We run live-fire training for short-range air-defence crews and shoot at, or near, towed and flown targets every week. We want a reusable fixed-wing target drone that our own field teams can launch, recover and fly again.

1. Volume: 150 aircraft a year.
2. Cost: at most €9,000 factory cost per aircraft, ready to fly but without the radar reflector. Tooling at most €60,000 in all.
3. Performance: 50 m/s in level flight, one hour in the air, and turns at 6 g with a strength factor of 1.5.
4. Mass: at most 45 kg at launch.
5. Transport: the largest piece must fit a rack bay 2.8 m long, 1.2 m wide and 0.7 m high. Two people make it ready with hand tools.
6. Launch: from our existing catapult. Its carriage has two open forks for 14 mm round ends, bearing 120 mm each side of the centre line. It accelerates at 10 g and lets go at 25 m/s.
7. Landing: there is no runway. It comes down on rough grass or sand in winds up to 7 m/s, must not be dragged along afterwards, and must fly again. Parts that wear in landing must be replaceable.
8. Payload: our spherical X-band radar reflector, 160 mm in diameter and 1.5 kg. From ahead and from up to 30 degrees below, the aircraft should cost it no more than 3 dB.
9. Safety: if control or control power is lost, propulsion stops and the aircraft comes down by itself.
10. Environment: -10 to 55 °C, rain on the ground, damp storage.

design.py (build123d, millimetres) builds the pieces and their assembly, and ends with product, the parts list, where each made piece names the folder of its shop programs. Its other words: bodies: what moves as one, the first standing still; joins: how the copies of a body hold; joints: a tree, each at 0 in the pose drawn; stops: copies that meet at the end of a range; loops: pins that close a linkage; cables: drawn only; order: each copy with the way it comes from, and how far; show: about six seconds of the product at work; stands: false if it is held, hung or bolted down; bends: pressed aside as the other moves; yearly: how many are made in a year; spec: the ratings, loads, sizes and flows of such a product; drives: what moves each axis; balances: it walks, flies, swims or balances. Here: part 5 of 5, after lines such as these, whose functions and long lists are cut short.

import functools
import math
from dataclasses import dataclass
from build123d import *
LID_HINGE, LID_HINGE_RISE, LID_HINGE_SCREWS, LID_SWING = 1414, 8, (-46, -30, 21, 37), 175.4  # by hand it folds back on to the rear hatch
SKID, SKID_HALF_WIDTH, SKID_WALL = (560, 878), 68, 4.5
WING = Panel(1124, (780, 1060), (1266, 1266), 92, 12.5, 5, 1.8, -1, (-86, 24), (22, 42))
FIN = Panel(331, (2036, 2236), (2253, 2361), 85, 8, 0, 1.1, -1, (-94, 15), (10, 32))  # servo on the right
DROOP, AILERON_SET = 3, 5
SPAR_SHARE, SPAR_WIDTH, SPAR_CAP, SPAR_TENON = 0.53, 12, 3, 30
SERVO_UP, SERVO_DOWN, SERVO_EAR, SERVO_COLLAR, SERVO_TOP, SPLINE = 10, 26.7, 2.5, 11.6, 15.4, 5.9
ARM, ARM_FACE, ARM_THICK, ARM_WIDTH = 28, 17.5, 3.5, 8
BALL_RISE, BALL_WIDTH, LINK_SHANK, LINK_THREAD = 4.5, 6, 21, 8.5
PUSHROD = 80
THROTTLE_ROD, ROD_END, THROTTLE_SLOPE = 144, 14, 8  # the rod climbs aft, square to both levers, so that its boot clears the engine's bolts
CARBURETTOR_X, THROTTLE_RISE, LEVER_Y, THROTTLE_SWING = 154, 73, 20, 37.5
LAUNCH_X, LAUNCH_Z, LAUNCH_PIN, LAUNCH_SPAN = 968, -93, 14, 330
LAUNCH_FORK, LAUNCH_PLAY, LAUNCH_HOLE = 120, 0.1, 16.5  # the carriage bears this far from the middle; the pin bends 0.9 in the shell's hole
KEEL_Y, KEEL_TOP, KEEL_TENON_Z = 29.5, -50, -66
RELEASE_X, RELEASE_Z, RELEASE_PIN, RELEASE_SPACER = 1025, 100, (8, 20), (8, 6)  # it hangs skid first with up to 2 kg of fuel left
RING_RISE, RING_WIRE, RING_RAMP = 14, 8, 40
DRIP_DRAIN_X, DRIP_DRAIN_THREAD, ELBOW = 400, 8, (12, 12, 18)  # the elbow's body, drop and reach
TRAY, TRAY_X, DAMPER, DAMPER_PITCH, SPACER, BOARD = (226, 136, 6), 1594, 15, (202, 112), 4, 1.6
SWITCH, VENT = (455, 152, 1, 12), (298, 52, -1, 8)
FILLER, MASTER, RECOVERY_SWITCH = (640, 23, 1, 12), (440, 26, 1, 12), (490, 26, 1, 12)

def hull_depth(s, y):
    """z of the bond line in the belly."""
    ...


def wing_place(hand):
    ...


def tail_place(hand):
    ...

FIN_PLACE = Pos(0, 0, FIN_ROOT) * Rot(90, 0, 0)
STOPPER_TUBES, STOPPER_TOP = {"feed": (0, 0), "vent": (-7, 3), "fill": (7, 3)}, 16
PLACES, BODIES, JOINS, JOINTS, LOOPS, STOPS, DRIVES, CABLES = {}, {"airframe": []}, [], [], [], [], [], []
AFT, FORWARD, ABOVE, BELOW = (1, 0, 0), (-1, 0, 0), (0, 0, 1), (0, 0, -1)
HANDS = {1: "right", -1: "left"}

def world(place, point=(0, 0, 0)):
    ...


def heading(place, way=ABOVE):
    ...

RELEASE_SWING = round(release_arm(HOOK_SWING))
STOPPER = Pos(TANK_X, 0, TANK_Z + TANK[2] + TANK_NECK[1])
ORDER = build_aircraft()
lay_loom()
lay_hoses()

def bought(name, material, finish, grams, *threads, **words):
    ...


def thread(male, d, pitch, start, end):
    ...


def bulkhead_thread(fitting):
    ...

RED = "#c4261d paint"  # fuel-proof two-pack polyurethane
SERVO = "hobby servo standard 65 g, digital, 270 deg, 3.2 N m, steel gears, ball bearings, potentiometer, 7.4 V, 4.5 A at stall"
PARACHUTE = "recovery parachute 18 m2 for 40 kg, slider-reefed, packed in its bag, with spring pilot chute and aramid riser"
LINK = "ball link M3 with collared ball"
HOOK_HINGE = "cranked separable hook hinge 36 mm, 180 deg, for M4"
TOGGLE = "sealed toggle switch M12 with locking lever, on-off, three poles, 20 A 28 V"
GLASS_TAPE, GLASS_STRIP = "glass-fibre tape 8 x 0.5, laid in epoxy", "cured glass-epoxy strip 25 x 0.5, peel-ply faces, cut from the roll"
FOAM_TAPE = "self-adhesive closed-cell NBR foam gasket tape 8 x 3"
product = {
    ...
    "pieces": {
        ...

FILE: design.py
        "Tail pin": bought("pultruded carbon rod 8 x 206", "carbon fibre", "black plastic", 16),
        "Fin pin": bought("pultruded carbon rod 8 x 125", "carbon fibre", "black plastic", 10),
        "Servo case": bought(SERVO, "pa6, glass-filled", "black plastic", 63),
        "Servo output": bought(SERVO, "steel", "steel", 2, thread(False, 3, 0.5, (0, 0, SERVO_TOP), (0, 0, SERVO_TOP - 6))),
        "Servo arm": bought("servo arm 25 teeth, M3 at 28", "aluminium", "black anodised aluminium", 3.5,
                            thread(False, 3, 0.5, (ARM, 0, ARM_FACE), (ARM, 0, ARM_FACE - ARM_THICK))),
        "Ball link": bought(LINK, "pa6, glass-filled", "black plastic", 1.2, thread(False, 3, 0.5, (LINK_SHANK, 0, 0), (LINK_SHANK - 10, 0, 0))),
        "Link ball": bought(LINK, "stainless steel", "stainless steel", 1.5),
        "Hinge base": bought(HOOK_HINGE, "stainless steel", RED, 46),
        "Hinge leaf": bought(HOOK_HINGE, "stainless steel", RED, 50),
        "Front gasket": bought(FOAM_TAPE, "foam", "black rubber", 5),
        "Rear gasket": bought(FOAM_TAPE, "foam", "black rubber", 3),
        "Crush wedge": bought("two-pack rigid polyurethane pouring foam, 100 kg/m3", "foam", "dark grey plastic", 9),
        **{name: bought(GLASS_TAPE, "glass fibre", "#e0b49a plastic", grams) for name, grams in (("Seam tape", 15), ("Wing tape", 7), ("Nose tape", 2))},
        **{name: bought(GLASS_STRIP, "glass fibre", "#d8d8b0 plastic", grams)
           for name, grams in (("Right seam strip", 42), ("Left seam strip", 42), ("Deck strip", 9))},
        "Parachute": bought(PARACHUTE, "fabric", "orange fabric", 2900),
        "Pilot chute": bought(PARACHUTE, "fabric", "white fabric", 160),
        "Riser ring": bought("welded square ring 24 x 24 x 8, 20 kN", "stainless steel", "stainless steel", 47),
        "Release pin": {"bought": "ISO2338 8x20"},
        "Release stop": {"bought": "ISO2338 8x28"},
        "Radar lens": bought("Luneburg lens radar reflector 160 mm, X band", "polystyrene", "white plastic", 1450),
        "Tank strap": bought("hook-and-loop strap 20 x 700", "fabric", "black fabric", 14),
        "Waist strap": bought("hook-and-loop strap 20 x 900", "fabric", "black fabric", 18),
        "Header strap": bought("hook-and-loop strap 20 x 200", "fabric", "black fabric", 4),
        "Lens strap": bought("hook-and-loop strap 20 x 650", "fabric", "black fabric", 13),
        "Main battery strap": bought("hook-and-loop strap 20 x 200", "fabric", "black fabric", 4),
        "Small battery strap": bought("hook-and-loop strap 20 x 150", "fabric", "black fabric", 3),
        "Tank stopper": bought("tank stopper 24 mm for petrol, three brass tubes, felt clunk filter", "rubber NBR", "black rubber", 45),
        "Header tank": bought("header tank 60 ml for petrol, with non-return valve, air cushion and felt pick-up, for 3.2 hose", "HDPE", "white plastic", 28),
        "Drain screw": bought("hollow flanged drain screw M8 x 0.75 x 8, with bonded FKM seal", "aluminium", "aluminium", 1,
                              thread(True, DRIP_DRAIN_THREAD, 0.75, (0, 0, 0), (0, 0, -DRIP_DRAIN_THREAD))),
        "Drain elbow": bought("elbow hose nipple, female M8 x 0.75, for 3.2 hose", "aluminium", "aluminium", 4,
                              thread(False, DRIP_DRAIN_THREAD, 0.75, (0, 0, 0), (0, 0, -DRIP_DRAIN_THREAD))),
        "Hose clip": bought("spring band hose clip 6 mm", "stainless spring steel 301", "stainless steel", 0.4),
        **{name: bought(TOGGLE, "pa6", "black plastic", 48, thread(True, 12, 1, (0, 0, 0), (0, 0, 12))) for name in ("Master switch", "Recovery switch")},
        "Impact switch": bought("sealed acceleration switch, normally open and self-resetting, closes at 8 g along its axis, 0.1 A 28 V", "pa6", "black plastic", 8),
        "Switch nut": bought("panel nut M12 x 1, 14 across flats", "brass", "nickel", 1.3, thread(False, 12, 1, (0, 0, 0), (0, 0, 2.5))),
        "Fuel filler": bought("fuel filler valve M12 for 3.2 hose", "aluminium", "aluminium", 7, bulkhead_thread(FILLER)),
        "Fuel vent": bought("fuel vent M8 for 3.2 hose", "aluminium", "aluminium", 3, bulkhead_thread(VENT)),
        "Pitot tube": bought("pitot-static probe with an 8 mm carbon boom on a 6 mm mast, with pressure sensors, CAN, 5 V 40 mA", "aluminium", "black plastic", 40),
        "Ignition switch": bought("sealed latching stop switch M12, 5 A 30 V", "pa6", "black plastic", 9, bulkhead_thread(SWITCH)),
        "Ignition unit": bought("twin capacitor-discharge ignition module 7.4 V 0.8 A, with optically isolated speed output", "aluminium", "aluminium", 170),
        "Ignition cut-off": bought("optically isolated ignition switch 7.4 V 4 A, off without signal", "pa6", "blue plastic", 14),
        "Ignition fuse": bought("sealed in-line holder with mini blade fuse 3 A 32 V", "pa6", "black plastic", 9),
        "Pack fuse": bought("sealed in-line holder with mini blade fuse 20 A 32 V", "pa6", "black plastic", 9),
        "Recovery fuse": bought("sealed in-line holder with mini blade fuse 10 A 32 V", "pa6", "black plastic", 9),
        "Main battery": bought("lithium battery pack 7.4 V 5 Ah with protection and thermistor, XT30 plug", "lithium polymer", "blue plastic", 290),
        "Small battery": bought("lithium battery pack 7.4 V 2.2 Ah with protection and thermistor, XT30 plug", "lithium polymer", "blue plastic", 120),
        "Autopilot": bought("autopilot 5 V 0.3 A with gyros, accelerometers, compass, barometer and CAN port", "abs", "dark grey plastic", 75),
        "Radio": bought("command and telemetry radio 900 MHz, 5 V 0.25 A, two antenna sockets", "abs", "grey plastic", 35),
        "Satellite receiver": bought("GNSS receiver with patch antenna, 5 V 50 mA", "abs", "black plastic", 32),
        "Antenna": bought("bulkhead whip antenna 900 MHz, M6", "tpu", "black plastic", 12, thread(True, 6, 0.75, (0, 0, 0), (0, 0, -12))),
        "Wing plug": bought("keyed blind-mate plug 18 mm with a flat, 8 poles, 10 A", "pa6", "green plastic", 9),
        "Wing socket": bought("keyed floating blind-mate socket 18 mm with a flat, 8 poles, 10 A", "pa6", "green plastic", 11),
        "Tray damper": bought("waisted silicone gel mount 15 x 15 M4, 5 N/mm, stud 10 mm and tapped hole", "zinc steel", "grey rubber", 6,
                              thread(True, 4, 0.7, (0, 0, 0), (0, 0, -10)), thread(False, 4, 0.7, (0, 0, DAMPER), (0, 0, DAMPER - 5))),
        "Anchor nut": bought("bonded self-locking anchor nut M4 with sealed dome", "stainless steel", "stainless steel", 3, thread(False, 4, 0.7, (0, 0, 0), (0, 0, 5))),
        "Mount washer": bought("large washer ISO7093 M5, 15 x 1.2, zinc steel", "mild steel", "zinc steel", 1.5),
        "Large washer": bought("large or penny washer ISO7093 M6, 18 x 1.6, zinc steel", "mild steel", "zinc steel", 2.8),
        "Firewall washer": bought("penny washer M6, 25 x 2, zinc steel", "mild steel", "zinc steel", 7),
        "Wing screw bush": bought("aluminium spacer 10 x 6.4 x 12", "aluminium", "aluminium", 1.5),
        "Board spacer": bought("aluminium spacer 6 x 3.2 x 4", "aluminium", "aluminium", 0.2),
        "Hatch spacer": bought("aluminium spacer 8 x 4.2 x 2", "aluminium", "aluminium", 0.2),
        "Release spacer": bought("aluminium spacer 8 x 3.2 x 6", "aluminium", "aluminium", 0.7),
        "Firewall grommet": bought("slit push-in grommet for a 10 hole in a 12 wall, bore 6.4, fuel-proof", "rubber NBR", "black rubber", 1),
        "Lead grommet": bought("slit push-in grommet for a 24 hole in a 12 wall, bore 5.4, fuel-proof", "rubber NBR", "black rubber", 8),
        "Throttle boot": bought("push-in pushrod boot for an 18 hole in a 12 wall and a 4 rod, FKM for 200 C", "rubber FKM", "black rubber", 4),
        "Throttle rod": bought("glass-fibre pushrod 4 x 144 with steel M3 ends", "glass fibre", "white plastic", 5,
                               *[thread(True, 3, 0.5, (0, 0, z), (0, 0, z - ROD_END)) for z in (0, ROD_END - THROTTLE_ROD)]),
        **{name: {"bought": size} for name, size in {
            "Servo screw, thread lock": "ISO4762 M3x8", "Servo arm screw, thread lock": "ISO7380 M3x6", "Link screw, thread lock": "ISO4762 M3x12",
            "Board screw, thread lock": "ISO4762 M3x12", "Release drive screw, thread lock": "ISO4762 M3x20", "Hinge screw": "ISO7380 M4x12",
            "Hatch screw": "ISO7380 M4x16", "Tray screw, thread lock": "ISO7380 M4x10", "Propeller bolt, thread lock": "ISO4762 M5x45",
            "Wing screw, thread lock": "ISO7380 M6x30", "Launch block bolt, thread lock": "ISO4762 M6x20", "Latch servo screw, thread lock": "ISO7380 M3x8",
            "Latch mount screw, thread lock": "ISO7380 M5x20", "Release mount screw, thread lock": "ISO7380 M5x25",
            "Engine bolt": "ISO4762 M6x90", "Engine lock nut": "ISO7040 M6", "Launch pin set screw, thread lock": "ISO4026 M5x10",
            "Hinge rod set screw, thread lock": "ISO4026 M3x6", "Pushrod": f"ROD M3x{PUSHROD}", "Jam nut": "ISO4035 M3",
            "Damper nut, thread lock": "ISO4032 M4", "Antenna nut, thread lock": "ISO4035 M6x0.75", "Bulkhead nut M8": "ISO4035 M8x0.75",
            "Bulkhead nut M12": "ISO4035 M12x1"}.items()},
    },
    "bodies": BODIES,
    "joins": JOINS,
    "joints": JOINTS,
    "loops": LOOPS,
    "drives": DRIVES,
    "stops": STOPS,
    "bends": [["Throttle boot-1", "Throttle rod-1"]],
    # Servo rail, 7.4 V, 4 A mean and 36 A with all eight servos stalled: two 5 Ah packs, each through a 20 A fuse beside it, a pole of the
    #   master switch and an ideal diode on the power board. Each wing's two servos (through its root plug) have a 10 A fuse there, and the two
    #   elevator servos, the rudder and the throttle servo 5 A each, all on 10 A plugs; their pulses come from the autopilot.
    # Avionics rail, 5 V, 0.65 A: the power board's regulator draws through diodes on the servo rail or the recovery pack, whichever is higher,
    #   and feeds the autopilot, and through it the radio, the satellite receiver and the pitot. The autopilot reads both supplies' voltages.
    # Recovery rail, 7.4 V, 5 A with a servo stalled (they move in turn): a 2.2 Ah pack, a 10 A fuse beside it and the recovery switch, backed through a diode
    #   by the servo rail. The recovery board's controller drives latch, release and cut-off, each behind a fuse of its own. The release servo's
    #   supply passes a transistor that conducts only while two lines are both high: the autopilot's, once its barometer and satellite receiver
    #   show that the descent has ended, and the controller's, once the impact switch has closed after the canopy's opening. While the autopilot's
    #   signal is missing, a barometer on the recovery board, with a small controller of its own, raises the first line instead: after a fall of
    #   10 m or more, once the height has changed by less than 3 m in 2 s. By then the impact switch is open again, so the
    #   controller holds its line high until it is switched off. Nothing is reset
    #   by hand. The controller reads the switch and that supply, and gives neither ready nor ignition pulses while either is on.
    # Ignition rail, 7.4 V, 0.8 A: a 2.2 Ah pack, a 3 A fuse, the stop switch and the optically isolated cut-off in series; either switch
    #   stops the engine, and so does the loss of the recovery board's pulses. The Hall sensor times the ignition unit, which fires both plugs.
    #   The unit's isolated speed output reaches a pulse input of the autopilot by a screened pair in the loom, so the rails share no ground.
    # Each servo reads its own potentiometer; the pitot sends airspeed and static pressure through the right wing's plug.
    "cables": CABLES,
    "order": ORDER,
    "balances": True,  # it flies
    "stands": False,  # it has no wheels: it lies on the catapult's carriage or on its skid
    "show": [
        {"move": {"throttle": 30, "propeller": 720, "right flap": 30, "left flap": 30, "right elevator": 18, "left elevator": 18}, "seconds": 1.2, "steady": True},
        {"move": {"propeller": 1800, "right flap": 0, "left flap": 0, "right aileron": -24, "left aileron": 24, "rudder": 25}, "seconds": 1.2, "steady": True},
        {"move": {"propeller": 2880, "right aileron": 14, "left aileron": -14, "rudder": -25, "right elevator": -18, "left elevator": -18}, "seconds": 1.2, "steady": True},
        {"move": {"throttle": -THROTTLE_SWING, "propeller": 3240, "right aileron": -AILERON_SET, "left aileron": AILERON_SET, "rudder": 0,
                  "right elevator": 0, "left elevator": 0, "latch": 90}, "seconds": 1},
        {"move": {"lid": LID_SWING}, "seconds": 0.9},
        {"move": {"release": RELEASE_SWING}, "seconds": 0.6},
    ],
    "spec": {"grams": 40000, "size": [2500, 2450, None], "volts": 7.4, "watts": 35, "run_hours": 1, "celsius": [-10, 55], "ambient": 55,
             "use": "aircraft, outdoor", "hot": {"Silencer-1": 300, "Silencer-2": 300},
             # 10 g at launch, and again when the canopy opens, first aft and then upward; 6 g on the wings; full elevator and rudder at 55 m/s.
             # Landing at 5 m/s on grass or sand, where soil and wedge give 42 mm: 30 g, on the skid beam and the keels, and downward on the wings
             "loads": [*[{"on": "Launch pin-1", "newtons": 2000, "way": heading(Location(), FORWARD), "at": world(Pos(LAUNCH_X, hand * LAUNCH_FORK, LAUNCH_Z))}
                         for hand in HANDS],
                       *[{"on": "Release hook-1", "newtons": 4000, "way": heading(Location(), way), "at": world(Pos(RELEASE_X, 0, RELEASE_Z + RING_RISE + 5))}
                         for way in (ABOVE, AFT)],
                       {"on": "Spar web-1", "newtons": 1060, "way": heading(Location()), "at": world(wing_place(1), (WING.station(500, SPAR_SHARE), 500, 0))},
                       {"on": "Skid beam-1", "newtons": 6000, "way": heading(Location()), "at": world(Pos(SKID[1] - 20, 0, hull_depth(SKID[1] - 20, 0)))},
                       *[{"on": f"{name.capitalize()} keel-1", "newtons": 2500, "way": heading(Location()),
                          "at": world(Pos(RELEASE_X, hand * KEEL_Y, hull_depth(RELEASE_X, KEEL_Y)))} for hand, name in HANDS.items()],
                       {"on": "Spar web-2", "newtons": 1140, "way": heading(Location(), BELOW), "at": world(wing_place(-1), (WING.station(500, SPAR_SHARE), -500, 0))},
                       {"on": "Tailplane rear spar-1", "newtons": 150, "way": heading(Location(), BELOW), "at": world(tail_place(1), (2235, 200, 0))},
                       {"on": "Fin rear spar-1", "newtons": 150, "way": heading(FIN_PLACE), "at": world(FIN_PLACE, (*FIN.plan(150, -15), 0))}],
             "flows": [{"of": "petrol", "bar": 0.05, "bore": 3, "in": world(STOPPER, (0, 0, -100)), "out": world(STOPPER, (0, 0, STOPPER_TOP - 1))}]},
}
